Our field technicians service racks of servers that have no screen or keyboard of their own.
We need a rugged portable KVM console: one carry case with a screen, a keyboard and a pointing device that works up to eight hosts.

1. Volume: 500 a year.
2. Eight hosts connected at once, up to 30 m away, through host adapters we already own. These use RJ45 (IEC 60603-7). Three pairs carry analogue colours and syncs as differential signals; the fourth carries keyboard and mouse data by RS-485. The user must see which host is live.
3. Picture of 1920 x 1080, with pixels of at least 0.18 mm, so that console text reads at arm's length.
4. Keys at 19 mm pitch, and a USB-A socket for an extra mouse.
5. Packed for transport, handle included, it fits a van shelf bay 490 wide, 380 deep and 90 mm high.
6. Mass at most 6 kg, carried in one hand. The handle takes four times that weight, 240 N, and clears fingers 18 mm thick across an 80 mm palm.
7. One hand opens it on a bench without lifting the base. The screen stays at any angle up to at least 115 degrees from closed, and the console does not tip.
8. 200 N on the middle of the packed case's top must not reach the screen.
9. Set down on its base, back edge or top, no bare metal touches the floor. The corners take the knocks.
10. Mains 100 to 240 V through an IEC 60320 C14 inlet, with a fuse that can be changed from outside.
11. Runs all day in a 35 °C room, with no fan or filter to service.
12. A cup of water on the keyboard must not reach mains parts.
13. Our maker is a sheet-metal and plate-machining shop. It can mould parts up to 200 mm long, no larger. One fitter assembles the console with hand tools.

**Design reasoning**

**What the case must survive**

1. **Loads.** The handle's 240 N puts 120 N on each end. The top takes 200 N at its middle. The hinges must hold the screen, yet let one hand open it: a 5.4 kg console weighs 53 N, and a pull at its front edge lifts it at about 53 x 137/300 = 24 N.

**Screen over keyboard**

2. **A clamshell.** A screen lying behind the keyboard under a loose cover needs 233 + 111 + 70 = 414 mm of depth, against 380. Folding the screen over the keys fits.

3. **A 17.3 inch panel.** Its picture is 381.9 mm wide, so a pixel is 0.199 mm. A 15.6 inch panel, 344 mm wide, gives 0.179 and just misses. The panel's 398 mm and a rim for screws and guards lead to a lid 437 mm wide.

**A folded tray under a plate deck**

4. **Case.** Moulded halves would be over 400 mm long, twice what the maker can mould. The base is a tray folded from 1.9 mm 5052 aluminium, with a 6.35 mm 6061 plate as its deck. A deck of the same sheet would give M3 screws fewer than four threads, in holes that go right through. The plate takes blind threads 4.9 mm deep, so the keyboard, touchpad and control board hang from below and no screw shows on top. Four pockets in its underside save about 0.36 kg.

5. **Closing the case.** A post from one aluminium extrusion hangs under each deck corner. Sixteen screws pass through the rubber bumpers and the walls into the posts. They clamp on steel sleeves, so the rubber does not relax the joint.

6. **Height.** The fused inlet's flange is 36 mm high and stands behind the rear wall. The room between floor and deck is 42.25 mm, which also clears the 30 mm supply.

**A lid that stays where it is left**

7. **Friction hinges.** A stay holds one angle only. Here a hardened steel band with a 5.90 mm bore grips a 6 mm shaft. The lid weighs about 21 N, so its greatest moment is 21 N x 0.146 m, or about 3.1 N m. Leaning back at 130 degrees it is 2.0 N m. The band is wound so that closing tightens it: I estimate 3.8 N m closing and 2.9 opening for the pair. Equal friction of 3.8 both ways would pass the estimated 3.3 N m at which the base rears when the lid is pushed back. Two pins in each shaft stop the lid at 130 degrees.

8. **Cables through the hinge.** The 4 mm screen harness rises through the deck in a 16 mm bend and enters the lid along the hinge axis, so opening twists it instead of folding it.

9. **Lid shell.** The shell is routed from plate, and the panel floats between two foam frames under a screwed bezel. A flat back close to the panel would touch it under load, so the back is raised: a 2 mm skin stands 7 mm off. Taken as simply supported, it gives 0.0162 x 200 x 218²/51,600 = 3.0 mm at 200 N.

10. **Latch.** A sprung hook catches 2.2 mm under a lip on the deck's front edge. The finger that frees it also lifts the lid, which suits one hand.

**Handle and resting faces**

11. **Sprung handle.** The rear wall is taken by connectors and the sides by vents and the mouse port, so the handle goes on the front. A rigid handle would pass a knock straight into a 1.9 mm wall. A bowed strip of 1.21 mm stainless spring steel, covered in rubber, can slide 4 mm in its anchors and return. Under load, if only the 45 mm of wall behind an anchor worked, it would see 120 x 27.6/(45 x 1.9²/6) = 122 MPa, below the yield of 5052-H32. The loaded bow also draws its ends together; that pull on the anchors' pillars and screws must be worked out before release.

12. **Rubber at every resting face.** Bumpers stand 3 mm outside the case. Heels on the lid's lower guards reach 2.4 mm further back than the hinge covers. Four pads on the lid hold those covers 8 mm clear of the floor when the case lies upside down.

**Signals, mains and water**

13. **Boards.** The switch board carries eight RJ45 jacks at 20 mm pitch, beside the inlet. It is to recover the colours and syncs for a bought LCD controller, which can also write the live host's number on the picture. The board's circuit isn't in the model yet. Ten small buttons choose the host and adjust the picture.

14. **Mains and heat.** A bought 50 W supply feeds a 25 W load. Through the metal of deck and walls alone, 0.16 m² at about 10 W/m²K, 25 W means a 16 K rise. Vents in the left wall stand beside the supply.

15. **Water.** The supply lies partly under the keyboard, so the keyboard has a closed back and a foam seal squeezed from 1.6 to 1.1 mm. A boot covers the inlet's live tabs; silicone seals it to the inlet and fills its slot round the wires. Touchpad and buttons can still let water in, so a hood of flame-retardant nylon, 94 x 113 mm, stands over the supply and its terminals on four legs, open at the sides for air and wires. The mains wires rise towards it, so drops on them run back from the terminals. Four 8 mm holes drain the tray's floor.

**Making 500 a year**

- Tray and brackets: laser cut, folded, powder coated. Anchor bases: the same, but flat. Bends have an inside radius of one thickness; earth points stay bare.
- Deck, lid shell and bezel: routed from plate, so inside corners are round.
- Latch: milled from bar. Latch ears: laser cut, drilled and tapped.
- Posts: sawn from extrusion; one section fits all four corners.
- Hinge bands: laser cut, curled, hardened, then honed. Shafts: turned, milled, hardened, ground.
- Handle strip: laser cut and rolled.
- Anchor caps, hinge covers and supply hood: injection moulded, with draft and even walls.
- Bumpers, guards, cushions and grip: pressed rubber, the grip directly on its strip.
- Foam frames, keyboard seal and flat screw caps: die cut.
- Bought: panel and controller, keyboard, touchpad, supply, inlet, jacks, USB socket, power switch, gaskets, feet and fasteners.

**Order of assembly**

1. The sheet-metal shop presses the standoffs into the tray and the clinch nuts into the brackets. The fitter then fits handle, inlet, supply and earth lead, and seals the inlet's boot with silicone.
2. Fit the switch board, LCD controller, the hood over the wired supply, mouse socket and brackets.
3. Fit gaskets, seal, keyboard, touchpad, control board, power switch and posts to the deck.
4. Build the lid: latch, hinges, pads, wiring, foam, panel, guards, bezel, caps.
5. Screw the hinges under the deck and lead the cables through.
6. Plug in, lower the deck, fit bumpers and feet.
7. Test earth, insulation, ports, keys and picture.

**Check against the brief**

1. 500 a year: not shown; the hours per console by the processes above must be set against the shop's capacity.
2. Eight hosts, and seeing which is live: open; the eight jacks are drawn, but the switch board's circuit must be designed before release. 30 m: to be tested; the receiver should correct for about 40 m.
3. Pixel: met, 0.199 mm.
4. Keys and mouse socket: met, 19 mm pitch.
5. Packed size: met, 443 x 345 x 79 mm over bumpers, grip, heels and pads.
6. Mass: met, 5.4 kg. Fingers: met, about 20 mm past the latch and 25 mm to the wall at the palm's edges. 240 N: to be tested by a pull.
7. Angle: met, 130 degrees. Tipping: met; about the rear feet the base holds down with 32 N x 0.13 m = 4.2 N m, against 21 N x 0.103 m = 2.2 N m from the lid at 130 degrees. Opening: (3.1 + 2.9)/0.31 = 19 N against 24 N, to be tested. Holding at every angle: to be tested. This is the weakest point: 3.8 against 3.1 N m near shut, and 0.01 mm in the bore shifts the friction by about 10%. By estimate, 0.01 mm either way leaves only 3.4 against 3.1 N m, and 3.2 against the 3.3 that rears the base. A bore of 5.91 mm would start at 3.4, and 0.01 mm more would let the lid fall at 3.0. Before release the bore must be settled on a trial console, which must hold its lid near shut and keep its base down when the lid is pushed back.
8. 200 N on top: met, 3.0 of 7 mm.
9. Resting faces: met; metal stays at least 1.3 mm off the floor on the base (earth screw), 1.3 mm on the back edge (bumper screws) and 3.5 mm on the top. Knocks on the corners: to be tested.
10. Mains and fuse: met, 85 to 264 V and a drawer in the inlet.
11. Heat: to be tested. The vents are open to dust.
12. Water on the keyboard: to be tested. Touchpad and small buttons are not sealed, and I claim no IP rating. Water can enter there, so the hood covers the supply and its terminals, and the tray's floor has drain holes. The inlet's boot lies too close under the control board for a hood, so it is sealed to the inlet and round its wires. The hood holds heat in, so the heat test must be run with it fitted.
13. Moulding: met; the longest part is the grip, 180 mm of rubber; its strip, 232 mm long, passes out of the mould at both ends. Other work: open; suppliers must be found for the circuit boards and for hardening and grinding the hinges. Hand tools: to be tried on the trial console, as the 5.90 mm bands must be forced over 6 mm shafts; if that fails, the fitter needs a press. The trade-off is repair: reaching the boards means removing all four bumpers.

design.py (build123d, millimetres) builds the pieces and their assembly, and ends with product, the parts list, where each made piece names the folder of its shop programs. Part 1 of 2:

FILE: design.py
"""Rugged portable KVM console: 17.3 inch screen, keyboard, touchpad and an eight-port Cat5 switch in an aluminium case."""
from math import atan2, cos, degrees, radians, sin, tan

from build123d import *


# Case; heights are from the table
WIDTH, DEPTH, CORNER_R = 437, 304, 4
CUT_X, CUT_Y = 24, 10  # the slanted corners
FOOT_H, DECK_Z = 3.5, 54
SHEET, WALL_INSET, WALL_RELIEF = 1.9, 1, 1  # the bends' radius is one thickness
DECK_T, DECK_LIP, DECK_SKIN, SPIGOT_INSET, EDGE_BREAK = 6.35, 2, 2.5, 3.4, 0.5
FLOOR_Z, UNDER_Z = FOOT_H + SHEET, DECK_Z - DECK_T
WALL_X, WALL_Y = WIDTH / 2 - WALL_INSET, DEPTH / 2 - WALL_INSET
M3_CLEAR, M3_CORE, M3_SINK = 3.4, 2.5, 6.8
DECK_TAP, DECK_DRILL = 4.9, 5.7  # blind M3
KEEPER_W, KEEPER_OUT = 52, 4.5
DECK_POCKETS = [(128, -92, 150, 84), (186, 24, 40, 124)]  # x, y, length, width; both sides
FEET = [(i * 185, j * 137) for i in (-1, 1) for j in (-1, 1)]
GASKETS = {"front": 370, "rear": 220, "right": 260, "left": 260}  # lengths; they join deck and walls, bare metal to bare metal
GASKET_W, GASKET_T, GASKET_GAP = 3, 1.5, 1
FOAM_T, FOAM_SQUEEZED = 1.6, 1.1  # closed-cell sheet, round keyboard and screen

# Corners
BUMPER_T, BUMPER_X, BUMPER_Y, BUMPER_LIP = 4, 162, 106, 8
BUMPER_BANDS, GROOVE = [(1.5, 14.5), (16.5, 33.5), (35.5, 51.8)], 1.5
BUMPER_SCREW_X, BUMPER_SCREW_Y, BUMPER_SEAT_D = 174, 114, 7.4
SLEEVE_D, SLEEVE_L, BUMPER_SQUEEZE = 5, 1, 0.3  # the screws clamp wall to post through sleeves
POST_H, POST_LEG, POST_END, POST_PLAY = 26.5, 8, 3.6, 0.2  # the walls spring in by the play
POST_PORTS = [(183, 144.9), (211.4, 123)]
BUMPER_SCREW_Z = [UNDER_Z - POST_END, UNDER_Z - POST_H + POST_END]

# Handle
HANDLE_Z, ANCHOR_X, ANCHOR_L, ANCHOR_W, ANCHOR_BASE, ANCHOR_H, ANCHOR_WALL = 32, 109.5, 45, 31, 3.04, 14, 2.2
ANCHOR_CROWN = 350
ANCHOR_BOSSES, ANCHOR_BOSS_D = [-1.5, 14], 7  # the first is the strip's pillar
STRIP_T, STRIP_W, STRIP_END, STRIP_SLIDE = 1.21, 18, 115.8, 4
BOW_R, BOW_ANGLE, BOW_FLAT, KINK_R = 155, 35, 3, 8
KINK_X = (BOW_R + KINK_R + STRIP_T) * sin(radians(BOW_ANGLE)) + BOW_FLAT * cos(radians(BOW_ANGLE))
BOW_OUT = ANCHOR_BASE + (BOW_R + KINK_R + STRIP_T) * (1 - cos(radians(BOW_ANGLE))) + BOW_FLAT * sin(radians(BOW_ANGLE))
GRIP_ROWS = [(0, 24, 5), (10, 24.5, 4), (20, 26, 2.8), (29, 28, 2.5)]  # angle, width, rubber inside the strip
GRIP_SKIN, CHEVRON_AT = 3, 24
COLLARS = [(28.5, 32.2, 29, 8.5), (32, 34.3, 23, 6.5)]  # angle from and to, width, thickness; the second enters the anchor

# Deck fittings
KEY_PITCH, KEYS_Y, KEY_WINDOW, KEY_BEVEL, WINDOW_R = 19, 25, (294, 111), 4.5, 3
KEY_ROWS = [[1.25, 1.25, 1, 1.25, 5, 1, 1.25], [2.25, *[1] * 10, 2.75], [1.5, *[1] * 11, 1.75, 0.75],
            [1.25, *[1] * 13, 0.75], [0.75, *[1] * 12, 1.5, 0.75], [15 / 18] * 18]  # widths in pitches, from the front
KEYBOARD_SCREWS = [(x, KEYS_Y + j * 63) for x in (-135, -55, 55, 135) for j in (-1, 1)]
KEY_SEAL, FLANGE_T, WASHER_T = 4, 2.5, 0.5  # the seal's width; no screw enters the deck by more than 3.6
PAD_Y, PAD_FRAME, PAD_R, PAD_BOW, PAD_SENSOR, PAD_KEY = -88, (77, 70), 5, 3, (61, 40), (30, 16)
PAD_SCREWS = [(i * 45, PAD_Y + j * 25) for i in (-1, 1) for j in (-1, 1)]
POWER_AT, POWER_D = (183, 115), 19
POWER_SEAT_D, POWER_SEAT = 22.6, 0.8  # keeps the switch clear of the shut lid
LAMPS = [(-160 + 15 * k, 117) for k in range(3)]
BUTTONS = [(-84 + 14 * k, 128) for k in range(4)] + [(50 + 14 * k, 113) for k in range(6)]  # screen menu; host selection
HOST_KEYS, LOCKS = ["LIST", "PREVIOUS", "NEXT", "SCAN", "SHARPER", "SOFTER"], ["NUM", "CAPS", "SCROLL"]  # the screen names the live host
BUTTON_HOLE, BUTTON_DISH, LAMP_HOLE = 4.2, 7, 3.4
CONTROL_OUTLINE = [(-175, 98), (135, 98), (135, 122), (-10, 122), (-10, 136), (-105, 136), (-105, 122), (-175, 122)]
CONTROL_SCREWS, CONTROL_T = [(-150, 103), (-105, 103), (-63, 110), (-10, 103), (57, 103), (113, 103)], 2

# Side and rear faces
USB_Y, USB_Z, USB_WINDOW, USB_MOUTH, USB_PITCH = -19, 28, (46, 23), (15, 7.5), 29
RECESS_Z, RECESS = 40, (44, 12)  # in the front wall, under the keeper
USB_BRACKET, RECESS_BRACKET, BRACKET_HOLES = (56, 38, 22), (56, 42, 22), [(-14, -18), (-14, 18)]  # length, height, foot
PORTS, JACK = [-15 + 20 * k for k in range(8)], (16.2, 15.8, 13.2)
JACK_LEGS = [(6.35, -5.46, 3.25), (8.13, -8.89, 1.57)]  # x, y from its face and hole of a peg and a shield leg; both sides
INLET_X, INLET_Z, INLET_CUT, INLET_PITCH = -85, 27.5, (27.5, 32), 40
INLET_BODY, INLET_FLANGE, INLET_TABS = (27.1, 31.6, 27), 3, 8
VENT_D, VENT_PITCH, VENT_COUNT, VENT_Y, VENT_Z = 4, 7, (15, 4), 10, 29  # in the left wall

# Inside the tray
STANDOFF_H, STANDOFF_D, BOARD_T = 8, 4.2, 1.6
BOARD_Z = FOOT_H + STANDOFF_H
KVM_AT, KVM_SIZE = (55, 98.8), (200, 100)
KVM_SCREWS = [(x, y) for x in (-94, 0, 94) for y in (-44, 26)]
KVM_PLUGS = {"supply": (84, -30), "screen power": (62, -43), "video": (-62, -43), "keyboard": (-36, -43), "touchpad": (-20, -43),
             "controls": (14, -43), "mouse": (42, -43), "text": (-26, -27)}  # pin 1 of each
CONTROL_PLUGS = {"switch": (5, 112), "menu": (-40, 104)}
SCALER_PLUGS = {"panel": (40, 24, 32), "video": (-42, 24, 18), "power": (5, 24, 8), "menu": (-58, 0, 12), "text": (-18, 24, 8)}  # x, y, length
SCALER_AT, SCALER_SIZE = (50, -20), (139, 58)
SCALER_SCREWS = [(i * 65, j * 24.5) for i in (-1, 1) for j in (-1, 1)]
SUPPLY_AT, SUPPLY_SIZE = (-155, 10), (82, 99, 30)
HOOD, HOOD_H, HOOD_T, HOOD_RIM, HOOD_OPEN = (94, 113), 31, 1.5, 3, (78, 84)  # over the supply, 1 mm below the keyboard's screws
HOOD_SCREWS, HOOD_FOOT = [(x, j * y) for x, y in ((52.5, 48), (-39.5, 62)) for j in (-1, 1)], 12
STANDOFFS = [(c[0] + x, c[1] + y) for c, holes in ((KVM_AT, KVM_SCREWS), (SCALER_AT, SCALER_SCREWS), (SUPPLY_AT, HOOD_SCREWS)) for x, y in holes]
DRAINS, DRAIN_D = [(60, -100), (175, 80)], 8  # in the floor; both sides
EARTH_AT, BOND_AT = (-85, 70), (-160, 70)  # the earth screws of tray and deck
SUPPLY_SCREWS, SUPPLY_TAP = [(i * 31, j * 37) for i in (-1, 1) for j in (-1, 1)], 2  # no screw may enter deeper
SUPPLY_TERMINALS = [(33.25 - 9.5 * k, 41) for k in range(5)]  # L, N, earth, minus, plus

# Lid; x across, y up from its middle, z from the back of its rim
OPEN, OPEN_MOST = 120, 130
SHELL_T, SHELL_SKIN, BACK_R, BEZEL_T = 9.53, 1.5, 3, 3.42
LID_T = SHELL_T + BEZEL_T
SCREEN_Y, WINDOW, BEVEL = 6, (385, 218), 2.8
PANEL, PANEL_PLAY, FOAM = (398.1, 232.8, 5.8), 1.1, (397, 232)  # it floats between two foam frames
DOME_H, DOME_SKIN, DOME_WALL, DOME_R = 6.35, 2, 2.5, 6
LID_PADS = [(i * 180, SCREEN_Y + j * 96) for i in (-1, 1) for j in (-1, 1)]
LID_BOND_AT, LID_BOND_Z, LID_BOND_TAP, LID_BOND_DRILL = (-3.5, -139), 5.9, 4.4, 5.15  # the lid's earth screw
SHELL_POCKETS = [(99, 137.5, 108, 22), (53, -131.5, 90, 35), (140, -123, 76, 18), (209, 0, 13, 200)]  # both sides
CAPS = [(x, y) for y in (134, -127) for x in (-187, 187, 0)]  # the first two are cushions
CAP_D, CAP_SEAT, CAP_T, CUSHION_T = 7.8, 0.8, 1, 3.8
GUARD_T, GUARD_Y, UPPER_GUARD_X, LOWER_GUARD_X = 3, 108, 160, 187
TONGUE, LOBE_R, LOWER_GUARD_T = 5, 4, 0.9
HEEL_W, HEEL_OUT = 11, 3.7  # on the lower guards; the shut case stands on these and the rear bumpers

# Hinges
HINGE_X, NOTCH, NOTCH_R, COVER, COVER_WALL = 127, (50, 17), 2.5, (48, 13.6, 17), 1.5
AXIS_IN, AXIS_BACK, AXIS_H = 5.5, 5.5, 10  # from the lid's lower edge, from its back, over the deck
AXIS_Y, AXIS_Z, LID_AXIS_Y = DEPTH / 2 - AXIS_IN, DECK_Z + AXIS_H, AXIS_IN - DEPTH / 2
BAND_X, BAND_W, BAND_T, BAND_BORE, BAND_WRAP = 138.5, 20, 1.9, 5.9, 300  # a honed spring; greased, it holds 1.4 N m opening and 1.9 closing
BAND_R, BAND_LEAN, BAND_FOOT, BAND_HOLES = 2.86, 15, 19, [(-5.5, -10), (5.5, -10)]  # inside of curl and knee; the leg's slant
BAND_DROP, BAND_NOTCH = AXIS_H + DECK_T, 10
SHAFT_D, JOURNAL, TAIL_D, TAIL_END, TAIL_FLAT, TAIL_HOLES = 6, (-10.5, 13.5), 7.938, 37, 1.5, [21, 32]  # from the band's middle
SHAFT_BREAK, PIN_X, PIN_D, PIN_L, PIN_OUT, PIN_SLOT = 0.5, 4.5, 2.5, 6, 1.6, 3.2  # two stop pins a hinge
PIN_HALF = degrees(atan2(PIN_D, (BAND_BORE**2 - PIN_D**2) ** 0.5))
SLOT_FROM = 270 + BAND_LEAN - OPEN_MOST - PIN_HALF  # round the curl from its root; the slots' ends stop the lid
COVER_BOSS_X = 125.3

# The screen's harness passes the right hinge, and the lid's earth wire the left
HARNESS_D, HARNESS_R, HARNESS_AT, HARNESS_W = 4, 16, (118.5, 144.5), 6.6  # its least bend; its keyhole in the deck
LINER = (7, 5, 6)  # outside, bore and length of the soft tubes that line the slots
CLIP_AT, CLIP_REACH, CLIP_T, LID_CLIP_AT = (60, 130), 10, 1.2, (74, -143.5)  # it twists over 110 between these two clips

# Latch; y outward from the lid's edge, z from the lid's back
LATCH_W, LATCH_PLAY, LATCH_OUT, LATCH_SWING, EAR_TOP, EAR_FOOT = 50, 0.4, 7, 19, 30, 42
EAR_X, EAR_T, EAR_IN, EAR_PLAY = LATCH_W / 2 + LATCH_PLAY, 6.35, 14, 0.2  # each ear is let into the shell and screwed from the back
EAR_SCREW = ((EAR_X + EAR_FOOT) / 2, -8)
PIVOT_Y, PIVOT_Z, PIVOT_D, PIVOT_BORE, PIVOT_L = 4, SHELL_T - EAR_T / 2, 2.5, 2.7, 10
PIVOT_X = EAR_X - PIVOT_L / 2
LIP_W, LIP_OUT, LIP_T = 26, 8, 2.5  # a finger under it frees the hook and lifts the lid in one move
LATCH_TAIL, LATCH_PAD, THROAT_Y, BARB_Y, BARB_LAND, RAMP = (1.5, 0.3), (7.5, 12), 4.9, 2.3, 0.7, 4.5  # catches 2.2 deep, lets go by 1.5
LATCH_BREAK, LATCH_TIP_R = 1, 5
HOOK_Z = AXIS_BACK + AXIS_H + DECK_LIP + 0.1
LATCH_TIP = HOOK_Z + BARB_LAND + RAMP
SPRING_X, SPRING_Z, SPRING_D, SPRING_WIRE, SPRING_FREE = 12, 3.2, 4.2, 0.6, 9.5
SPRING_BORE, SPRING_IN, SPRING_OUT = 4.8, 4.5, 3.5  # its seats in lid and latch

LOW = (Align.CENTER, Align.CENTER, Align.MIN)
HIGH = (Align.CENTER, Align.CENTER, Align.MAX)
SIDES = (1, -1)


def octagon(inset):
    """The corners of the case's plan, moved in by inset, anticlockwise from the right wall's rear end."""
    slant = atan2(CUT_Y, CUT_X)
    a = (WIDTH / 2 - inset, DEPTH / 2 - CUT_Y - inset * tan(radians(45) - slant / 2))
    b = (WIDTH / 2 - CUT_X - inset * tan(slant / 2), DEPTH / 2 - inset)
    rear = [a, b, (-b[0], b[1]), (-a[0], a[1])]
    return rear + [(-x, -y) for x, y in rear]


def plan(inset=0):
    with BuildSketch(mode=Mode.PRIVATE) as outline:
        Polygon(*octagon(inset), align=None)
        fillet(outline.vertices(), max(CORNER_R - inset, 1))
    return outline.sketch


def both(points):
    return [(side * x, *rest) for side in SIDES for x, *rest in points]


def pad_outline(play=0):
    w, d = PAD_FRAME[0] / 2 + play, PAD_FRAME[1] / 2 + play
    with BuildSketch(mode=Mode.PRIVATE) as outline:
        with BuildLine():
            Polyline((w, -d), (w, d), (-w, d), (-w, -d))
            ThreePointArc((-w, -d), (0, -d - PAD_BOW), (w, -d))
        make_face()
        fillet(outline.vertices(), PAD_R + play)
    return outline.sketch


# ---- Base

FLOOR_OUTLINE = octagon(WALL_INSET + 2 * SHEET)
WALL_H = DECK_Z - DECK_LIP - FOOT_H
FLOOR_HOLES = ([(at, STANDOFF_D) for at in STANDOFFS] + [(EARTH_AT, 4.3)] + [(at, DRAIN_D) for at in both(DRAINS)]
               + [((SUPPLY_AT[0] + x, SUPPLY_AT[1] + y), M3_CLEAR) for x, y in SUPPLY_SCREWS]
               + [(at, 4) for x, y in BRACKET_HOLES for at in ((WALL_X - SHEET + x, USB_Y + y), (y, SHEET - WALL_Y - x))])


def wall_openings(wall):
    """What is cut in a wall, seen from outside: x from its middle, y up from the table."""
    corner = BUMPER_SCREW_X if wall in ("front", "rear") else BUMPER_SCREW_Y
    with BuildSketch(mode=Mode.PRIVATE) as openings:
        with Locations(*both([(corner, z) for z in BUMPER_SCREW_Z])):
            Circle(M3_CLEAR / 2)
        if wall == "front":
            with Locations(*both([(ANCHOR_X + x, HANDLE_Z) for x in ANCHOR_BOSSES])):
                Circle(2)
            with Locations((0, RECESS_Z)):
                RectangleRounded(*RECESS, 1)
        if wall == "right":
            with Locations((USB_Y, USB_Z)):
                RectangleRounded(*USB_WINDOW, 1)
        if wall == "left":
            with Locations((-VENT_Y, VENT_Z)), GridLocations(VENT_PITCH, VENT_PITCH, *VENT_COUNT):
                Circle(VENT_D / 2)
        if wall == "rear":
            with Locations(*[(-x, BOARD_Z + BOARD_T + JACK[2] / 2) for x in PORTS]):
                Rectangle(JACK[0] + 1, JACK[2] + 1)
            with Locations((-INLET_X, INLET_Z)):
                RectangleRounded(*INLET_CUT, 2)
                with GridLocations(INLET_PITCH, 0, 2, 1):
                    Circle(M3_CLEAR / 2)
    return openings.sketch


WALLS = {"front": Plane.XZ.offset(WALL_Y), "right": Plane.YZ.offset(WALL_X),
         "rear": Plane((0, WALL_Y, 0), (-1, 0, 0), (0, 1, 0)), "left": Plane((-WALL_X, 0, 0), (0, -1, 0), (-1, 0, 0))}


def bent_leg(height):
    """Section of a bend and its upright leg, from the bend's start outward."""
    with BuildSketch(mode=Mode.PRIVATE) as leg:
        with BuildLine():
            RadiusArc((0, 0), (2 * SHEET, 2 * SHEET), -2 * SHEET)
            Polyline((2 * SHEET, 2 * SHEET), (2 * SHEET, height), (SHEET, height), (SHEET, 2 * SHEET))
            RadiusArc((SHEET, 2 * SHEET), (0, SHEET), SHEET)
            Line((0, SHEET), (0, 0))
        make_face()
    return leg.sketch


def make_tray():
    with BuildPart() as tray:
        with BuildSketch(Plane.XY.offset(FOOT_H)):
            Polygon(*FLOOR_OUTLINE, align=None)
            for at, d in FLOOR_HOLES:
                with Locations(at):
                    Circle(d / 2, mode=Mode.SUBTRACT)
        extrude(amount=SHEET)
        for a, b in zip(FLOOR_OUTLINE, FLOOR_OUTLINE[1:] + FLOOR_OUTLINE[:1]):
            edge = Vector(b) - Vector(a)
            along = edge.normalized()
            with BuildSketch(Plane(Vector(*b, FOOT_H) - along * WALL_RELIEF, (along.Y, -along.X, 0), -along)):
                add(bent_leg(WALL_H))
            extrude(amount=edge.length - 2 * WALL_RELIEF)
        for wall, face in WALLS.items():
            with BuildSketch(face):
                add(wall_openings(wall))
            extrude(amount=-SHEET, mode=Mode.SUBTRACT)
    return tray.part


DECK_THREADS = (KEYBOARD_SCREWS + PAD_SCREWS + CONTROL_SCREWS + both([(x, j * y) for x, y in POST_PORTS for j in SIDES])
                + both([(BAND_X + x, AXIS_Y + y) for x, y in BAND_HOLES]) + [BOND_AT, CLIP_AT])
COVER_SCREWS = both([(COVER_BOSS_X, AXIS_Y)])


def make_deck():
    """z = 0 is its underside."""
    top = Plane.XY.offset(DECK_T)
    with BuildPart() as deck:
        with BuildSketch(top) as lip:
            add(plan())
            with Locations((0, -DEPTH / 2)):
                RectangleRounded(KEEPER_W, 2 * KEEPER_OUT, 1.5)
            fillet([v for v in lip.vertices() if abs(v.X) < KEEPER_W and abs(v.Y + DEPTH / 2) < 0.01], 2.5)
        extrude(amount=-DECK_LIP)
        with BuildSketch():  # the spigot, with a seat for each gasket
            add(plan(SPIGOT_INSET))
            for wall, length in GASKETS.items():
                with Locations(WALLS[wall].origin):
                    RectangleRounded(length + 6, 2 * (SHEET + GASKET_GAP), 2.5, rotation=90 * WALLS[wall].z_dir.X, mode=Mode.SUBTRACT)
        extrude(amount=DECK_T - DECK_LIP)
        with BuildSketch():
            with Locations((0, KEYS_Y)):
                RectangleRounded(*(size + 2 * KEY_SEAL for size in KEY_WINDOW), WINDOW_R + KEY_SEAL)
        extrude(amount=FOAM_SQUEEZED, mode=Mode.SUBTRACT)
        with BuildSketch():
            with Locations((0, KEYS_Y)):
                RectangleRounded(*KEY_WINDOW, WINDOW_R)
        extrude(amount=DECK_T, mode=Mode.SUBTRACT)
        with BuildSketch(top):
            with Locations((0, KEYS_Y)):
                RectangleRounded(*(size + 2 * KEY_BEVEL for size in KEY_WINDOW), WINDOW_R + KEY_BEVEL)
        extrude(amount=-KEY_BEVEL * tan(radians(30)), taper=60, mode=Mode.SUBTRACT)
        with BuildSketch():
            with Locations((0, PAD_Y)):
                add(pad_outline(0.25))
            with Locations(POWER_AT):
                Circle(POWER_D / 2 + 0.1)
            with Locations(*both([(BAND_X, DEPTH / 2)])):
                RectangleRounded(BAND_W + 1, 2 * BAND_NOTCH, 2.4)
            with Locations(*both([HARNESS_AT])):  # keyholes
                Circle(HARNESS_W / 2)
                Rectangle(HARNESS_D + 1, 10, align=(Align.CENTER, Align.MIN))
        extrude(amount=DECK_T, mode=Mode.SUBTRACT)
        chamfer(deck.faces().sort_by(Axis.Z)[-1].outer_wire().edges(), EDGE_BREAK)
        with BuildSketch() as room:  # for the control board's parts; the board bears on a pad at each screw
            Polygon(*CONTROL_OUTLINE, align=None)
            offset(amount=1, kind=Kind.INTERSECTION)
            with Locations(*[(x, y - 10) for x, y in CONTROL_SCREWS]):
                SlotCenterToCenter(20, 8, rotation=90, mode=Mode.SUBTRACT)
            fillet([v for v in room.vertices() if all(abs(v.Y - y) > 0.1 for _, y in CONTROL_SCREWS)], 2.5)
            for x, y, length, width in both(DECK_POCKETS):
                with Locations((x, y)):
                    RectangleRounded(length, width, 10)
        extrude(amount=DECK_T - DECK_SKIN, mode=Mode.SUBTRACT)
        with Locations(*DECK_THREADS):
            Cylinder(1.5, DECK_TAP, align=LOW, mode=Mode.SUBTRACT)
            Cylinder(M3_CORE / 2, DECK_DRILL, align=LOW, mode=Mode.SUBTRACT)
        with Locations(top):
            with Locations(*BUTTONS):
                CounterSinkHole(BUTTON_HOLE / 2, BUTTON_DISH / 2, DECK_T, 120)
            with Locations(*LAMPS):
                Hole(LAMP_HOLE / 2, DECK_T)
            with Locations(*COVER_SCREWS):
                Hole(M3_CORE / 2, DECK_T)
            with Locations(POWER_AT):
                Hole(POWER_SEAT_D / 2, POWER_SEAT)
    return deck.part


KEY_SEAL_OUTSIDE = [size + 2 * KEY_SEAL - 0.4 for size in KEY_WINDOW]

def make_keyboard_seal():
    with BuildPart() as seal:
        with BuildSketch():
            RectangleRounded(*KEY_SEAL_OUTSIDE, WINDOW_R + KEY_SEAL)
            RectangleRounded(*KEY_WINDOW, WINDOW_R, mode=Mode.SUBTRACT)
        extrude(amount=FOAM_T)
    return seal.part


POST_INSET = WALL_INSET + SHEET + POST_PLAY
POST_X, POST_Y = WIDTH / 2 - POST_INSET, DEPTH / 2 - POST_INSET
POST_SECTION = [(BUMPER_SCREW_X - 5, POST_Y), *octagon(POST_INSET)[1::-1], (POST_X, BUMPER_SCREW_Y - 5),
                (POST_X - POST_LEG, BUMPER_SCREW_Y - 5), *octagon(POST_INSET + POST_LEG)[:2], (BUMPER_SCREW_X - 5, POST_Y - POST_LEG)]
POST_FACES = [((BUMPER_SCREW_X, POST_Y), (0, 1, 0)), ((POST_X, BUMPER_SCREW_Y), (1, 0, 0))]

def make_corner_post():
    """An extrusion that fits any corner when turned over."""
    with BuildPart() as post:
        with BuildSketch() as section:
            Polygon(*POST_SECTION[::-1], align=None)
            fillet(section.vertices(), 1)
            with Locations(*POST_PORTS):
                Circle(M3_CLEAR / 2, mode=Mode.SUBTRACT)
        extrude(amount=POST_H / 2, both=True)
        with Locations(*[Plane((*at, side * (POST_H / 2 - POST_END)), z_dir=out) for at, out in POST_FACES for side in SIDES]):
            Hole(1.5, POST_LEG)
    return post.part


def bumper_seats(hand):
    """Where each sleeve stands on the wall."""
    return [Plane((hand * x, y, z), z_dir=way).location for z in BUMPER_SCREW_Z
            for x, y, way in ((BUMPER_SCREW_X, WALL_Y, (0, 1, 0)), (WALL_X, BUMPER_SCREW_Y, (hand, 0, 0)))]


def make_bumper(hand=1):
    """For the rear right corner, or the rear left; turned half round, for the corner opposite."""
    low, high = BUMPER_BANDS[0][0], BUMPER_BANDS[-1][1]
    with BuildPart() as bumper:
        for z0, z1 in BUMPER_BANDS:
            with BuildSketch(Plane.XY.offset(z0)):
                add(plan(WALL_INSET - BUMPER_T))
            extrude(amount=z1 - z0)
        chamfer(bumper.faces().filter_by(Plane.XY).edges(), GROOVE)
        with BuildSketch(Plane.XY.offset(low)):
            add(plan(WALL_INSET - BUMPER_T + GROOVE))
        extrude(amount=high - low)
        with BuildSketch(Plane.XY.offset(FOOT_H)):
            Polygon(*octagon(WALL_INSET), align=None)
        extrude(amount=high, mode=Mode.SUBTRACT)
        extrude(plan(BUMPER_LIP), high, mode=Mode.SUBTRACT)
        with Locations((hand * (BUMPER_X + 50), BUMPER_Y + 50)):
            Box(100, 100, high, align=LOW, mode=Mode.INTERSECT)
        with Locations(*bumper_seats(hand)):
            Hole(SLEEVE_D / 2, BUMPER_T)
            with Locations((0, 0, SLEEVE_L + BUMPER_SQUEEZE)):
                Cylinder(BUMPER_SEAT_D / 2, BUMPER_T, align=LOW, mode=Mode.SUBTRACT)
    return bumper.part


def make_bracket(length, height, foot):
    """Backs a window in a wall. The origin is where the wall's inside would meet the floor, and x points out."""
    with BuildPart() as bracket:
        with BuildSketch(Plane.XZ):
            with Locations((-2 * SHEET, 0)):
                add(bent_leg(height))
                Rectangle(foot - 2 * SHEET, SHEET, align=(Align.MAX, Align.MIN))
        extrude(amount=length / 2, both=True)
        with Locations(*BRACKET_HOLES):
            Cylinder(STANDOFF_D / 2, SHEET, align=LOW, mode=Mode.SUBTRACT)
    return bracket.part


def make_recess_bracket():
    return make_bracket(*RECESS_BRACKET)


def make_usb_bracket():
    with BuildPart() as bracket:
        add(make_bracket(*USB_BRACKET))
        with BuildSketch(Plane.YZ):
            with Locations((0, USB_Z - FLOOR_Z)):
                RectangleRounded(*USB_MOUTH, 0.5)
                with GridLocations(USB_PITCH, 0, 2, 1):
                    Circle(M3_CLEAR / 2)
        extrude(amount=-SHEET, mode=Mode.SUBTRACT)
    return bracket.part


def make_kvm_board():
    with BuildPart() as board:
        with BuildSketch():
            Rectangle(*KVM_SIZE)
            with Locations(*KVM_SCREWS):
                Circle(1.6, mode=Mode.SUBTRACT)
            for x, y, d in both(JACK_LEGS):
                with Locations(*[(port + x - KVM_AT[0], WALL_Y + y - KVM_AT[1]) for port in PORTS]):
                    Circle(d / 2, mode=Mode.SUBTRACT)
        extrude(amount=BOARD_T)
    return board.part


def make_control_board():
    with BuildPart() as board:
        with BuildSketch() as outline:
            Polygon(*CONTROL_OUTLINE, align=None)
            fillet(outline.vertices(), 1)
            with Locations(*CONTROL_SCREWS):
                Circle(1.6, mode=Mode.SUBTRACT)
            with Locations(*LAMPS), GridLocations(2.54, 0, 2, 1):
                Circle(0.45, mode=Mode.SUBTRACT)
        extrude(amount=CONTROL_T)
    return board.part


def make_supply_hood():
    """A roof on four corner legs, open at the sides for air and wires. z = 0 is the top of its standoffs."""
    with BuildPart() as hood:
        with BuildSketch():
            RectangleRounded(*HOOD, 3)
        extrude(amount=HOOD_H, taper=1)
        with BuildSketch():
            RectangleRounded(*(size - 2 * HOOD_T for size in HOOD), 3 - HOOD_T)
        extrude(amount=HOOD_H - HOOD_T, taper=1, mode=Mode.SUBTRACT)
        for face, width in zip((Plane.XZ, Plane.YZ), HOOD_OPEN):
            with BuildSketch(face):
                Trapezoid(width, HOOD_H - HOOD_RIM, 87, align=(Align.CENTER, Align.MIN))
            extrude(amount=HOOD[1], both=True, mode=Mode.SUBTRACT)
        with BuildSketch():
            with Locations(*HOOD_SCREWS):
                Rectangle(HOOD_FOOT, HOOD_FOOT)
                Circle(M3_CLEAR / 2, mode=Mode.SUBTRACT)
        extrude(amount=BOARD_T)
    return hood.part


# ---- Handle; an anchor's z stands out from the wall

def make_handle_strip():
    """The origin is the middle of the front wall's face."""
    with BuildPart() as strip:
        with BuildSketch():
            with BuildLine():
                bow = JernArc((0, -BOW_OUT - STRIP_T / 2), (1, 0), BOW_R + STRIP_T / 2, BOW_ANGLE)
                flat = PolarLine(bow @ 1, BOW_FLAT, BOW_ANGLE)
                kink = JernArc(flat @ 1, flat % 1, KINK_R + STRIP_T / 2, -BOW_ANGLE)
                Line(kink @ 1, (STRIP_END, (kink @ 1).Y))
                offset(amount=STRIP_T / 2, side=Side.BOTH, kind=Kind.INTERSECTION)
            make_face()
            with Locations((0, 0)):
                Rectangle(STRIP_END, 2 * BOW_OUT, align=(Align.MIN, Align.MAX), mode=Mode.INTERSECT)
            mirror(about=Plane.YZ)
        extrude(amount=STRIP_W / 2, both=True)
        with BuildSketch(Plane.XZ):
            with Locations(*both([(ANCHOR_X + ANCHOR_BOSSES[0] - STRIP_SLIDE / 2, 0)])):
                SlotCenterToCenter(STRIP_SLIDE, ANCHOR_BOSS_D + 0.4)
        extrude(amount=2 * ANCHOR_BASE, mode=Mode.SUBTRACT)
    return strip.part


def on_bow(angle):
    """A plane across the bow: x outward from the strip's inner face, y up."""
    a = radians(angle)
    return Plane((BOW_R * sin(a), BOW_R * (1 - cos(a)) - BOW_OUT, 0), (sin(a), -cos(a), 0), (-cos(a), -sin(a), 0))


def make_grip():
    outside = STRIP_T + GRIP_SKIN
    with BuildPart() as grip:
        for angle, width, inside in sorted(set(both(GRIP_ROWS))):
            with BuildSketch(on_bow(angle)):
                with Locations(((outside - inside) / 2, 0)):
                    RectangleRounded(outside + inside, width, 2.2)
        loft()
        for side in SIDES:
            for start, end, width, thickness in COLLARS:
                with BuildSketch(on_bow(side * start)):
                    with Locations((1, 0)):
                        RectangleRounded(thickness, width, 2)
                revolve(axis=Axis((0, BOW_R - BOW_OUT, 0), (0, 0, side)), revolution_arc=end - start)
            across = on_bow(side * CHEVRON_AT)
            with BuildSketch(Plane(across.origin + across.x_dir * (outside - 1), across.z_dir * side, across.x_dir)):
                for turn in (-50, 50, 180):
                    with Locations(Rot(0, 0, turn) * Pos(6 if turn < 90 else 4, 0)):
                        SlotCenterToCenter(12 if turn < 90 else 8, 1.4)
            extrude(amount=2, mode=Mode.SUBTRACT)
        add(make_handle_strip(), mode=Mode.SUBTRACT)
    return grip.part


def make_anchor_base():
    with BuildPart() as base:
        with BuildSketch():
            RectangleRounded(ANCHOR_L, ANCHOR_W, 3)
            with Locations(*[(x, 0) for x in ANCHOR_BOSSES]):
                Circle(2, mode=Mode.SUBTRACT)
        extrude(amount=ANCHOR_BASE)
    return base.part


def anchor_body(wall):
    """The cap's outside, or the room inside it, which is open toward the grip."""
    half, lean = ANCHOR_L / 2, ANCHOR_H * tan(radians(1.5))
    with BuildPart(mode=Mode.PRIVATE) as body:
        with BuildSketch(Plane.XZ) as side:
            Polygon((-half - wall, 0), (half - wall, 0), (half - wall - lean, ANCHOR_H), (lean - half - wall, ANCHOR_H), align=None)
            with Locations((4 - half, ANCHOR_H - ANCHOR_CROWN - 0.1)):
                Circle(ANCHOR_CROWN - wall, mode=Mode.INTERSECT)
            fillet(side.vertices().sort_by_distance((half, ANCHOR_H))[0], 8 - wall)
        extrude(amount=ANCHOR_W / 2 - wall, both=True)
        draft(body.faces().filter_by(Plane.XZ), Plane.XY, 1.5)
        flanks = body.faces().sort_by(Axis.Y)
        fillet([e for f in (flanks[0], flanks[-1]) for e in f.edges() if e.center().Z > 1 and e.center().X > 1 - half], 2.8 - wall)
    return body.part


def make_anchor_cap():
    with BuildPart() as cap:
        add(anchor_body(0))
        add(anchor_body(ANCHOR_WALL), mode=Mode.SUBTRACT)
        with BuildPart() as inside:
            with Locations(*[(x, 0) for x in ANCHOR_BOSSES]):
                Cone(ANCHOR_BOSS_D / 2, ANCHOR_BOSS_D / 2 + 0.15, ANCHOR_H, align=LOW)
            with BuildSketch(Plane.XY.offset(STRIP_T + 0.3)):  # ribs that keep the strip down
                with GridLocations(0, STRIP_W - 3.5, 1, 2):
                    Rectangle(20, 1.3)
            extrude(amount=ANCHOR_H, taper=-0.6)
            add(anchor_body(ANCHOR_WALL / 2), mode=Mode.INTERSECT)
        for x, depth in zip(ANCHOR_BOSSES, (11.5, 10.2)):
            with Locations((x, 0)):
                Cone(1.5, 1.35, depth, align=LOW, mode=Mode.SUBTRACT)
    return cap.part


# ---- Hinges; the axis is x

def band_leg(depth):
    """The root and the knee's corner of the leg, at a depth under its inner face."""
    lean, radius, z = radians(BAND_LEAN), BAND_R + depth, -BAND_DROP - depth
    return (radius * cos(lean), -radius * sin(lean)), (radius / cos(lean) + z * tan(lean), z)


def make_hinge_band():
    """Its curl grips the shaft, tighter as the lid closes than as it opens; its foot is screwed under the deck."""
    (inner_root, inner_knee), (outer_root, outer_knee) = band_leg(0), band_leg(BAND_T)
    with BuildPart() as band:
        with BuildSketch(Plane.XY.rotated((-BAND_LEAN, 0, 0))):
            with Locations((0, BAND_R)):
                Rectangle(BAND_W, BAND_T, align=(Align.CENTER, Align.MIN))
        revolve(axis=Axis.X, revolution_arc=BAND_WRAP)
        with BuildSketch(Plane.XY.rotated((SLOT_FROM - BAND_LEAN, 0, 0))):
            with Locations(*both([(PIN_X, 1)])):
                Rectangle(PIN_SLOT, SHAFT_D, align=(Align.CENTER, Align.MIN))
        revolve(axis=Axis.X, revolution_arc=330 - SLOT_FROM, mode=Mode.SUBTRACT)
        with BuildSketch(Plane.YZ) as leg:
            Polygon(outer_root, inner_root, inner_knee, (-BAND_FOOT, inner_knee[1]), (-BAND_FOOT, outer_knee[1]), outer_knee, align=None)
            fillet(leg.vertices().sort_by_distance(inner_knee)[0], BAND_R)
            fillet(leg.vertices().sort_by_distance(outer_knee)[0], BAND_R + BAND_T)
        extrude(amount=BAND_W / 2, both=True)
        Cylinder(BAND_BORE / 2, BAND_W, rotation=(0, 90, 0), mode=Mode.SUBTRACT)
        with Locations(*[(x, y, -BAND_DROP) for x, y in BAND_HOLES]):
            Hole(M3_CLEAR / 2, BAND_T)
    return band.part


def make_hinge_shaft():
    """The flat faces the lid's back, -z; the stop pins stand out opposite."""
    with BuildPart() as shaft:
        with BuildSketch():
            with Locations((JOURNAL[0], 0)):
                Rectangle(JOURNAL[1] - JOURNAL[0], SHAFT_D / 2, align=Align.MIN)
            with Locations((JOURNAL[1], 0)):
                Rectangle(TAIL_END - JOURNAL[1], TAIL_D / 2, align=Align.MIN)
        revolve(axis=Axis.X)
        ends = shaft.edges().filter_by(GeomType.CIRCLE).sort_by(Axis.X)
        chamfer([ends[0], ends[-1]], SHAFT_BREAK)
        with Locations((JOURNAL[1], 0, -TAIL_FLAT)):
            Box(TAIL_END, 2 * TAIL_D, TAIL_D, align=(Align.MIN, Align.CENTER, Align.MAX), mode=Mode.SUBTRACT)
        with Locations(*both([(PIN_X, 0)])):
            Hole(PIN_D / 2)
        with Locations(*[(x, 0) for x in TAIL_HOLES]):
            Hole(1.5)
    return shaft.part


def cover_body(wall):
    with BuildPart(mode=Mode.PRIVATE) as body:
        with BuildSketch():
            Rectangle(COVER[0] - 2 * wall, COVER[1] - 2 * wall)
        extrude(amount=COVER[2] - wall, taper=1)
        fillet(body.edges().filter_by(Axis.X).group_by(Axis.Z)[-1], 3 - wall)
    return body.part


def cover_slots():
    """For the shaft at one end and the harness at the other."""
    with BuildPart(mode=Mode.PRIVATE) as slots:
        with BuildSketch(Plane.YZ) as slot:
            Trapezoid(SHAFT_D + 1.8, AXIS_H + SHAFT_D / 2 + 0.4, 87, align=(Align.CENTER, Align.MIN))
            fillet(slot.vertices().group_by(Axis.Y)[-1], 3)
        extrude(amount=COVER[0], both=True)
    return slots.part


def make_hinge_cover():
    with BuildPart() as cover:
        add(cover_body(0))
        add(cover_body(COVER_WALL), mode=Mode.SUBTRACT)
        add(cover_slots(), mode=Mode.SUBTRACT)
        with Locations((COVER_BOSS_X - HINGE_X, 0)):
            Cone(2, 2.2, COVER[2] - 1, align=LOW)
            Cone(0.95, 0.85, COVER[2] - COVER_WALL, align=LOW, mode=Mode.SUBTRACT)
    return cover.part


# ---- Lid

def notches():
    with BuildSketch(mode=Mode.PRIVATE) as cut:
        with Locations(*both([(HINGE_X, -DEPTH / 2)])):
            RectangleRounded(NOTCH[0], 2 * NOTCH[1], NOTCH_R)
    return cut.sketch


def tongue(start, hand=1):
    """The part of a guard that lies in the shell; a lobe at each end locks it there."""
    x, y, lobe = start + LOBE_R, GUARD_Y + LOBE_R, TONGUE + 1
    with BuildSketch(mode=Mode.PRIVATE) as key:
        add(plan(-0.5))
        add(plan(TONGUE), mode=Mode.SUBTRACT)
        with Locations((hand * (x + 50), y + 50)):
            Rectangle(100, 100, mode=Mode.INTERSECT)
        with Locations((hand * x, DEPTH / 2 - lobe), (hand * (WIDTH / 2 - lobe), y)):
            Circle(LOBE_R)
    return key.sketch


def dome_outline(wall):
    with BuildSketch(mode=Mode.PRIVATE) as outline:
        with Locations((0, SCREEN_Y)):
            RectangleRounded(*(size + 2 * wall for size in WINDOW), DOME_R + wall)
    return outline.sketch


SHAFT_SCREWS, EAR_SCREWS = both([(BAND_X + x, LID_AXIS_Y) for x in TAIL_HOLES]), both([(EAR_SCREW[0], DEPTH / 2 + EAR_SCREW[1])])
SHELL_TAP, SHELL_DRILL, SHAFT_SEAT, EAR_SEAT = 6.5, 7.5, AXIS_BACK - TAIL_FLAT, SHELL_T - EAR_T


def make_lid_shell():
    top = Plane.XY.offset(SHELL_T)
    with BuildPart() as shell:
        extrude(plan(), SHELL_T)
        fillet(shell.faces().sort_by(Axis.Z)[0].edges(), BACK_R)
        extrude(dome_outline(DOME_WALL), -DOME_H)
        fillet(shell.faces().sort_by(Axis.Z)[0].edges(), BACK_R)
        extrude(notches(), SHELL_T, mode=Mode.SUBTRACT)
        with BuildSketch(top):
            add(dome_outline(0))
        extrude(amount=DOME_SKIN - DOME_H - SHELL_T, mode=Mode.SUBTRACT)
        with BuildSketch(top):
            with Locations((0, SCREEN_Y)):
                RectangleRounded(PANEL[0] + 2 * PANEL_PLAY, PANEL[1] + 2 * PANEL_PLAY, 2.5)
            for x, y, length, width in both(SHELL_POCKETS):
                with Locations((x, y)):
                    RectangleRounded(length, width, 5)
            with Locations((SHELL_POCKETS[1][0], SCREEN_Y - PANEL[1] / 2)):  # the harness's way
                Rectangle(30, 10)
            with Locations(*both([(HINGE_X - NOTCH[0] / 2, LID_AXIS_Y)])):
                RectangleRounded(30, HARNESS_W, 2.5)
        extrude(amount=SHELL_SKIN - SHELL_T, mode=Mode.SUBTRACT)
        with BuildSketch(top):
            for hand in SIDES:
                add(tongue(UPPER_GUARD_X, hand))
                add(tongue(LOWER_GUARD_X, hand), rotation=180)
        extrude(amount=BEZEL_T - SHELL_T, mode=Mode.SUBTRACT)
        with BuildSketch(top):
            with Locations(*both([(BAND_X + JOURNAL[1], LID_AXIS_Y)])):
                RectangleRounded(2 * (TAIL_END - JOURNAL[1] + 2), TAIL_D + 0.4, 2.5)
        extrude(amount=SHAFT_SEAT - SHELL_T, mode=Mode.SUBTRACT)
        with BuildSketch(top):
            with Locations(*both([(EAR_SCREW[0], DEPTH / 2)])):
                RectangleRounded(EAR_FOOT - EAR_X + 2 * EAR_PLAY, 2 * (EAR_IN + EAR_PLAY), 2.5)
        extrude(amount=-EAR_T, mode=Mode.SUBTRACT)
        with Locations((*LID_BOND_AT, LID_BOND_Z)):
            Box(30, 9, SHELL_T, align=LOW, mode=Mode.SUBTRACT)
            Hole(1.5, LID_BOND_TAP)
            Hole(M3_CORE / 2, LID_BOND_DRILL)
        with Locations(*[(x, y, SHELL_T) for x, y in CAPS]):
            Hole(1.5, SHELL_TAP)
            Hole(M3_CORE / 2, SHELL_DRILL)
        with Locations(*[Location((x, y, 0), (180, 0, 0)) for x, y in SHAFT_SCREWS + EAR_SCREWS]):
            CounterSinkHole(M3_CLEAR / 2, M3_SINK / 2, SHAFT_SEAT, 90)
        with Locations(*[Plane((x, DEPTH / 2, SPRING_Z), z_dir=(0, 1, 0)) for x in (-SPRING_X, SPRING_X)]):
            Hole(SPRING_BORE / 2, SPRING_IN)
    return shell.part


def make_bezel():
    with BuildPart() as bezel:
        with BuildSketch():
            add(plan())
            add(notches(), mode=Mode.SUBTRACT)
            with Locations((0, SCREEN_Y)):
                RectangleRounded(*WINDOW, WINDOW_R, mode=Mode.SUBTRACT)
        extrude(amount=BEZEL_T)
        chamfer(bezel.faces().sort_by(Axis.Z)[-1].outer_wire().edges(), EDGE_BREAK)
        chamfer(bezel.faces().sort_by(Axis.Z)[-1].inner_wires()[0].edges(), BEVEL)
        with Locations(*[(x, y, BEZEL_T - CAP_SEAT) for x, y in CAPS]):
            Cylinder(CAP_D / 2 + 0.1, CAP_SEAT, align=LOW, mode=Mode.SUBTRACT)
            CounterSinkHole(M3_CLEAR / 2, M3_SINK / 2, BEZEL_T, 90)
    return bezel.part


def make_guard(start, end_wall):
    """Turned over, it fits the other side. The lower one is thin where it swings over the deck."""
    with BuildPart() as guard:
        with BuildSketch():
            add(plan(-GUARD_T))
            Rectangle(2 * WIDTH, DEPTH + 2 * end_wall, mode=Mode.INTERSECT)
        extrude(amount=LID_T / 2, both=True)
        chamfer(guard.faces().filter_by(Plane.XY).edges(), EDGE_BREAK)
        extrude(plan(), LID_T, both=True, mode=Mode.SUBTRACT)
        with Locations((start + 50, GUARD_Y + 50)):
            Box(100, 100, 2 * LID_T, mode=Mode.INTERSECT)
        extrude(tongue(start), LID_T / 2 - BEZEL_T, both=True)
    return guard.part


def make_upper_guard():
    return make_guard(UPPER_GUARD_X, GUARD_T)


def make_lower_guard():
    edge = DEPTH / 2 + LOWER_GUARD_T - EDGE_BREAK
    with BuildPart() as guard:
        add(make_guard(LOWER_GUARD_X, LOWER_GUARD_T))
        with BuildSketch(Plane.YZ.offset(LOWER_GUARD_X)):
            with BuildLine():
                heel = ThreePointArc((edge, -LID_T / 2), (DEPTH / 2 + HEEL_OUT, 0), (edge, LID_T / 2))
                Line(heel @ 1, heel @ 0)
            make_face()
        extrude(amount=HEEL_W)
    return guard.part

def make_foam_frame():
    with BuildPart() as foam:
        with BuildSketch():
            RectangleRounded(*FOAM, 1)
            RectangleRounded(*WINDOW, WINDOW_R, mode=Mode.SUBTRACT)
        extrude(amount=FOAM_T)
    return foam.part


def make_screw_cap():
    with BuildPart() as cap:
        Cylinder(CAP_D / 2, CAP_T, align=LOW)
    return cap.part


def make_cushion():
    with BuildPart() as cushion:
        Cylinder(CAP_D / 2, CUSHION_T, align=LOW)
        fillet(cushion.edges().sort_by(Axis.Z)[-1], 2.5)
    return cushion.part

def make_latch():
    """The pad rests on the lid's edge; the tail meets it when the hook is clear of the keeper."""
    tail_y, tail_z = LATCH_TAIL
    with BuildPart() as latch:
        with BuildSketch(Plane.YZ):
            Polygon((LATCH_OUT, tail_z), (LATCH_OUT, LATCH_TIP), (BARB_Y + RAMP * tan(radians(30)), LATCH_TIP), (BARB_Y, HOOK_Z + BARB_LAND),
                    (BARB_Y, HOOK_Z), (THROAT_Y, HOOK_Z), (THROAT_Y, LATCH_PAD[1]), (0, LATCH_PAD[1]), (0, LATCH_PAD[0]),
                    (tail_y, LATCH_PAD[0]), (tail_y, tail_z), align=None)
        extrude(amount=LATCH_W / 2, both=True)
        with BuildSketch(Plane.XZ) as face:
            Rectangle(LATCH_W, LATCH_TIP, align=(Align.CENTER, Align.MIN))
            fillet(face.vertices().group_by(Axis.Y)[-1], LATCH_TIP_R)
        extrude(amount=-LATCH_OUT, mode=Mode.INTERSECT)
        chamfer(latch.faces().sort_by(Axis.Y)[-1].edges().sort_by(Axis.Z)[1:], LATCH_BREAK)
        with BuildSketch(Plane.XZ.offset(-LATCH_OUT)):
            with Locations((0, tail_z + LIP_T / 2)):
                SlotOverall(LIP_W, LIP_T)
        extrude(amount=-LIP_OUT)
        chamfer(latch.faces().sort_by(Axis.Y)[-1].edges(), EDGE_BREAK)
        with Locations(*[Plane((side * LATCH_W / 2, PIVOT_Y, PIVOT_Z), z_dir=(side, 0, 0)) for side in SIDES]):
            Hole(PIVOT_BORE / 2, LATCH_W / 2 - PIVOT_X + 0.5)
        with Locations(*[Plane((x, SPRING_OUT, SPRING_Z), z_dir=(0, -1, 0)) for x in (-SPRING_X, SPRING_X)]):
            Cylinder(SPRING_BORE / 2, SPRING_OUT, align=LOW, mode=Mode.SUBTRACT)
    return latch.part


def make_latch_ear():
    """Turned over, it fits the other side."""
    with BuildPart() as ear:
        with BuildSketch() as outline:
            Polygon((EAR_X, -EAR_IN), (EAR_FOOT, -EAR_IN), (EAR_FOOT, 0), (EAR_TOP, LATCH_OUT), (EAR_X, LATCH_OUT), align=None)
            fillet([v for v in outline.vertices() if v.X > EAR_X + 1 or v.Y < 0], 2.5)
            with Locations(EAR_SCREW):
                Circle(1.5, mode=Mode.SUBTRACT)
        extrude(amount=EAR_T / 2, both=True)
        with Locations(Plane((EAR_X, PIVOT_Y, 0), z_dir=(-1, 0, 0))):
            Hole(PIVOT_D / 2, PIVOT_L / 2)
    return ear.part


def make_latch_spring():
    return tube(SPRING_D, SPRING_D - 2 * SPRING_WIRE, SPRING_IN + SPRING_OUT)


# ---- Bought parts

def tube(outer, inner, length):
    with BuildPart() as part:
        Cylinder(outer / 2, length, align=LOW)
        if inner:
            Hole(inner / 2)
    return part.part


def make_screw(d, length, head_d, head_h, shape):
    """shape: "button", "pan", "cap" or "sunk"."""
    with BuildPart() as screw:
        Cylinder(d / 2, length, align=HIGH)
        if shape == "sunk":
            Cone(d / 2, head_d / 2, head_h, align=HIGH)
        else:
            Cylinder(head_d / 2, head_h, align=LOW)
            fillet(screw.edges().sort_by(Axis.Z)[-1], {"button": 1.4, "pan": 1.2, "cap": 0.3}[shape])
        with BuildSketch(Plane.XY.offset(0 if shape == "sunk" else head_h)):
            if shape == "pan":
                Rectangle(d, 0.7)
                Rectangle(0.7, d)
            else:
                RegularPolygon(1.25 if shape == "cap" else 1, 6, major_radius=False)
        extrude(amount=-1.1, mode=Mode.SUBTRACT)
    return screw.part


def make_flange_screw():
    with BuildPart() as screw:
        add(make_screw(3, 10, 5.2, 1.65, "button"))
        Cylinder(3.45, 0.5, align=LOW)
    return screw.part


def make_lock_nut():
    with BuildPart() as nut:
        add(make_nut(3, 5.5, 2.4))
        add(tube(5.2, 3, 4))
    return nut.part


def make_nut(d, flats, height):
    with BuildPart() as nut:
        with BuildSketch():
            RegularPolygon(flats / 2, 6, major_radius=False)
            Circle(d / 2, mode=Mode.SUBTRACT)
        extrude(amount=height)
    return nut.part


def make_clinch_nut():
    with BuildPart() as nut:
        Cylinder(3.15, 1.5, align=LOW)
        Cylinder(STANDOFF_D / 2, 0.9, align=HIGH)
        Hole(1.5)
    return nut.part


def make_foot():
    with BuildPart() as foot:
        Cone(5, 6, FOOT_H, align=HIGH)
    return foot.part


def make_ring_terminal(hole, ring, neck):
    with BuildPart() as terminal:
        with BuildSketch():
            Circle(ring / 2)
            Rectangle(neck + 1, 2.8, align=(Align.MIN, Align.CENTER))
            Circle(hole / 2, mode=Mode.SUBTRACT)
        extrude(amount=0.75)
        with Locations((neck + 5, 0, 1.8)):
            Cylinder(2.15, 10, rotation=(0, 90, 0))
    return terminal.part


def make_harness_clip():
    """The origin is its screw's hole; the harness runs along y."""
    with BuildPart() as clip:
        with BuildSketch(Plane.XZ):
            with Locations((5, 0)):
                Rectangle(5 + CLIP_REACH, 2 * CLIP_T, align=(Align.MAX, Align.MIN))
            with Locations((-CLIP_REACH, CLIP_T + HARNESS_D / 2)):
                Circle(CLIP_T + HARNESS_D / 2)
                Circle(HARNESS_D / 2, mode=Mode.SUBTRACT)
        extrude(amount=5, both=True)
        Hole(2.2)
    return clip.part


def make_lid_clip():
    """The harness runs along x."""
    with BuildPart() as clip:
        with BuildSketch(Plane.YZ):
            Rectangle(10, 2, align=(Align.CENTER, Align.MIN))
            with Locations((0, AXIS_BACK - SHELL_SKIN)):
                Circle(HARNESS_D / 2 + 1)
                Circle(HARNESS_D / 2, mode=Mode.SUBTRACT)
                Rectangle(2.8, HARNESS_D, align=(Align.CENTER, Align.MIN), mode=Mode.SUBTRACT)
        extrude(amount=5, both=True)
    return clip.part


def make_inlet():
    """IEC 60320 C14 over a fuse drawer, flush with the wall; the cord comes from +z."""
    pins = [(-7, 3, 15), (7, 3, 15), (0, 7, 18)]
    with BuildPart() as inlet:
        with BuildSketch(Plane.XY.offset(-SHEET)):
            RectangleRounded(31, 36, 2)
            SlotCenterToCenter(INLET_PITCH, 10)
            with GridLocations(INLET_PITCH, 0, 2, 1):
                Circle(M3_CLEAR / 2, mode=Mode.SUBTRACT)
        extrude(amount=-INLET_FLANGE)
        with BuildSketch():
            RectangleRounded(*INLET_BODY[:2], 2.3)
        extrude(amount=-INLET_BODY[2])
        with BuildSketch():
            with Locations((0, 5)):
                Polygon((-12.3, -8.3), (12.3, -8.3), (12.3, 3.3), (7.3, 8.3), (-7.3, 8.3), (-12.3, 3.3), align=None)
        extrude(amount=-18.5, mode=Mode.SUBTRACT)
        for x, y, length in pins:
            with Locations((x, y, -18.5)):
                Box(2, 4, length, align=LOW)
            with Locations((x, y, -INLET_BODY[2])):
                Box(0.8, 4.8, INLET_TABS, align=HIGH)
        with BuildSketch():
            with Locations((0, -10.2)):
                Rectangle(24, 8)
                Rectangle(23, 7, mode=Mode.SUBTRACT)
        extrude(amount=-1.5, mode=Mode.SUBTRACT)
    return inlet.part


def make_inlet_boot():
    """Stretched over the inlet's back, it covers the tabs; the wires leave by the slot in its end."""
    with BuildPart() as boot:
        add(slab([size + 2 for size in INLET_BODY[:2]], 3.3, -32))
        add(slab([size - 0.1 for size in INLET_BODY[:2]], 2.25, -31), mode=Mode.SUBTRACT)
        with BuildSketch():
            with Locations((0, 4.5)):
                SlotOverall(22, 9)
        extrude(amount=-32, mode=Mode.SUBTRACT)
    return boot.part


def make_supply():
    # its terminal cover is left out
    width, length, height = SUPPLY_SIZE
    with BuildPart() as supply:
        Box(width, length, 4, align=LOW)
        with Locations((0, -8.5)):
            Box(width, length - 17, height, align=LOW)
            with Locations((0, 0, height)), GridLocations(8, 8, 8, 8):
                Hole(2.5, 1)
        with Locations(*SUPPLY_TERMINALS):
            Box(9.5, 17, 17, align=LOW)
            Cylinder(3.3, 19.5, align=LOW)
        with Locations(*SUPPLY_SCREWS):
            Cylinder(1.5, SUPPLY_TAP, align=LOW, mode=Mode.SUBTRACT)
    return supply.part


def make_host_jack():
    """RJ45 jack to IEC 60603-7, latch up; its face is y = 0 and looks to +y."""
    with BuildPart() as jack:
        Box(*JACK, align=(Align.CENTER, Align.MAX, Align.MIN))
        for width, z0, z1, y0, y1 in ((11.9, 1.5, 8.3, 0, 8.7), (6.3, 1.5, 9.9, 0, 11), (4.06, 9.9, 12.2, 0, 2.4), (6.3, 9.9, 12.2, 2.4, 11)):
            with Locations((0, -y0, z0)):
                Box(width, y1 - y0, z1 - z0, align=(Align.CENTER, Align.MAX, Align.MIN), mode=Mode.SUBTRACT)
        with Locations(*both([JACK_LEGS[0][:2]])):
            Cylinder(JACK_LEGS[0][2] / 2 - 0.1, 3, align=HIGH)
    return jack.part


def make_shield_fingers():
    """The rim of the jack's shield; its leaves spring against the bare edges of the wall's opening."""
    side, foil = JACK[0] / 2, 0.2
    with BuildPart() as fingers:
        with BuildSketch(Plane.XZ):
            with Locations((0, JACK[2] / 2)):
                Rectangle(JACK[0] + 2 * foil, JACK[2] + 2 * foil)
                Rectangle(JACK[0], JACK[2], mode=Mode.SUBTRACT)
        extrude(amount=0.8)
        with BuildSketch(Plane.XY.offset(JACK[2] / 2)):
            Polygon((side, 0), (side + 0.8, -3), (side + 0.8 + foil, -3), (side + foil, 0), align=None)
            mirror(about=Plane.YZ)
        extrude(amount=3, both=True)
    return fingers.part


def make_scaler():
    with BuildPart() as scaler:
        Box(*SCALER_SIZE, BOARD_T, align=LOW)
        with Locations(*SCALER_SCREWS):
            Hole(1.6)
        Box(20, 14, 4.5, align=LOW)
        for x, y, length in SCALER_PLUGS.values():
            with Locations((x, y)):
                Box(length, 5, 8, align=LOW)
    return scaler.part


def make_usb_socket():
    """Takes a USB-A plug, 12 x 4.5, from +z."""
    with BuildPart() as socket:
        with BuildSketch():
            SlotCenterToCenter(USB_PITCH, 10)
            with GridLocations(USB_PITCH, 0, 2, 1):
                Circle(1.5, mode=Mode.SUBTRACT)
        extrude(amount=-7)
        Box(19, 10, 28, align=HIGH)
        Box(13.2, 5.8, SHEET, align=LOW)
        with BuildSketch(Plane.XY.offset(SHEET)):
            Rectangle(12.5, 5.1)
            with Locations((0, 1)):
                Rectangle(11.1, 1.8, mode=Mode.SUBTRACT)
        extrude(amount=-9, mode=Mode.SUBTRACT)
    return socket.part


def flange(size, holes):
    """The plate by which a bought unit is screwed under the deck."""
    with BuildPart(mode=Mode.PRIVATE) as plate:
        with BuildSketch():
            RectangleRounded(*size, 3)
            with Locations(*holes):
                Circle(M3_CLEAR / 2, mode=Mode.SUBTRACT)
        extrude(amount=-FLANGE_T)
    return plate.part
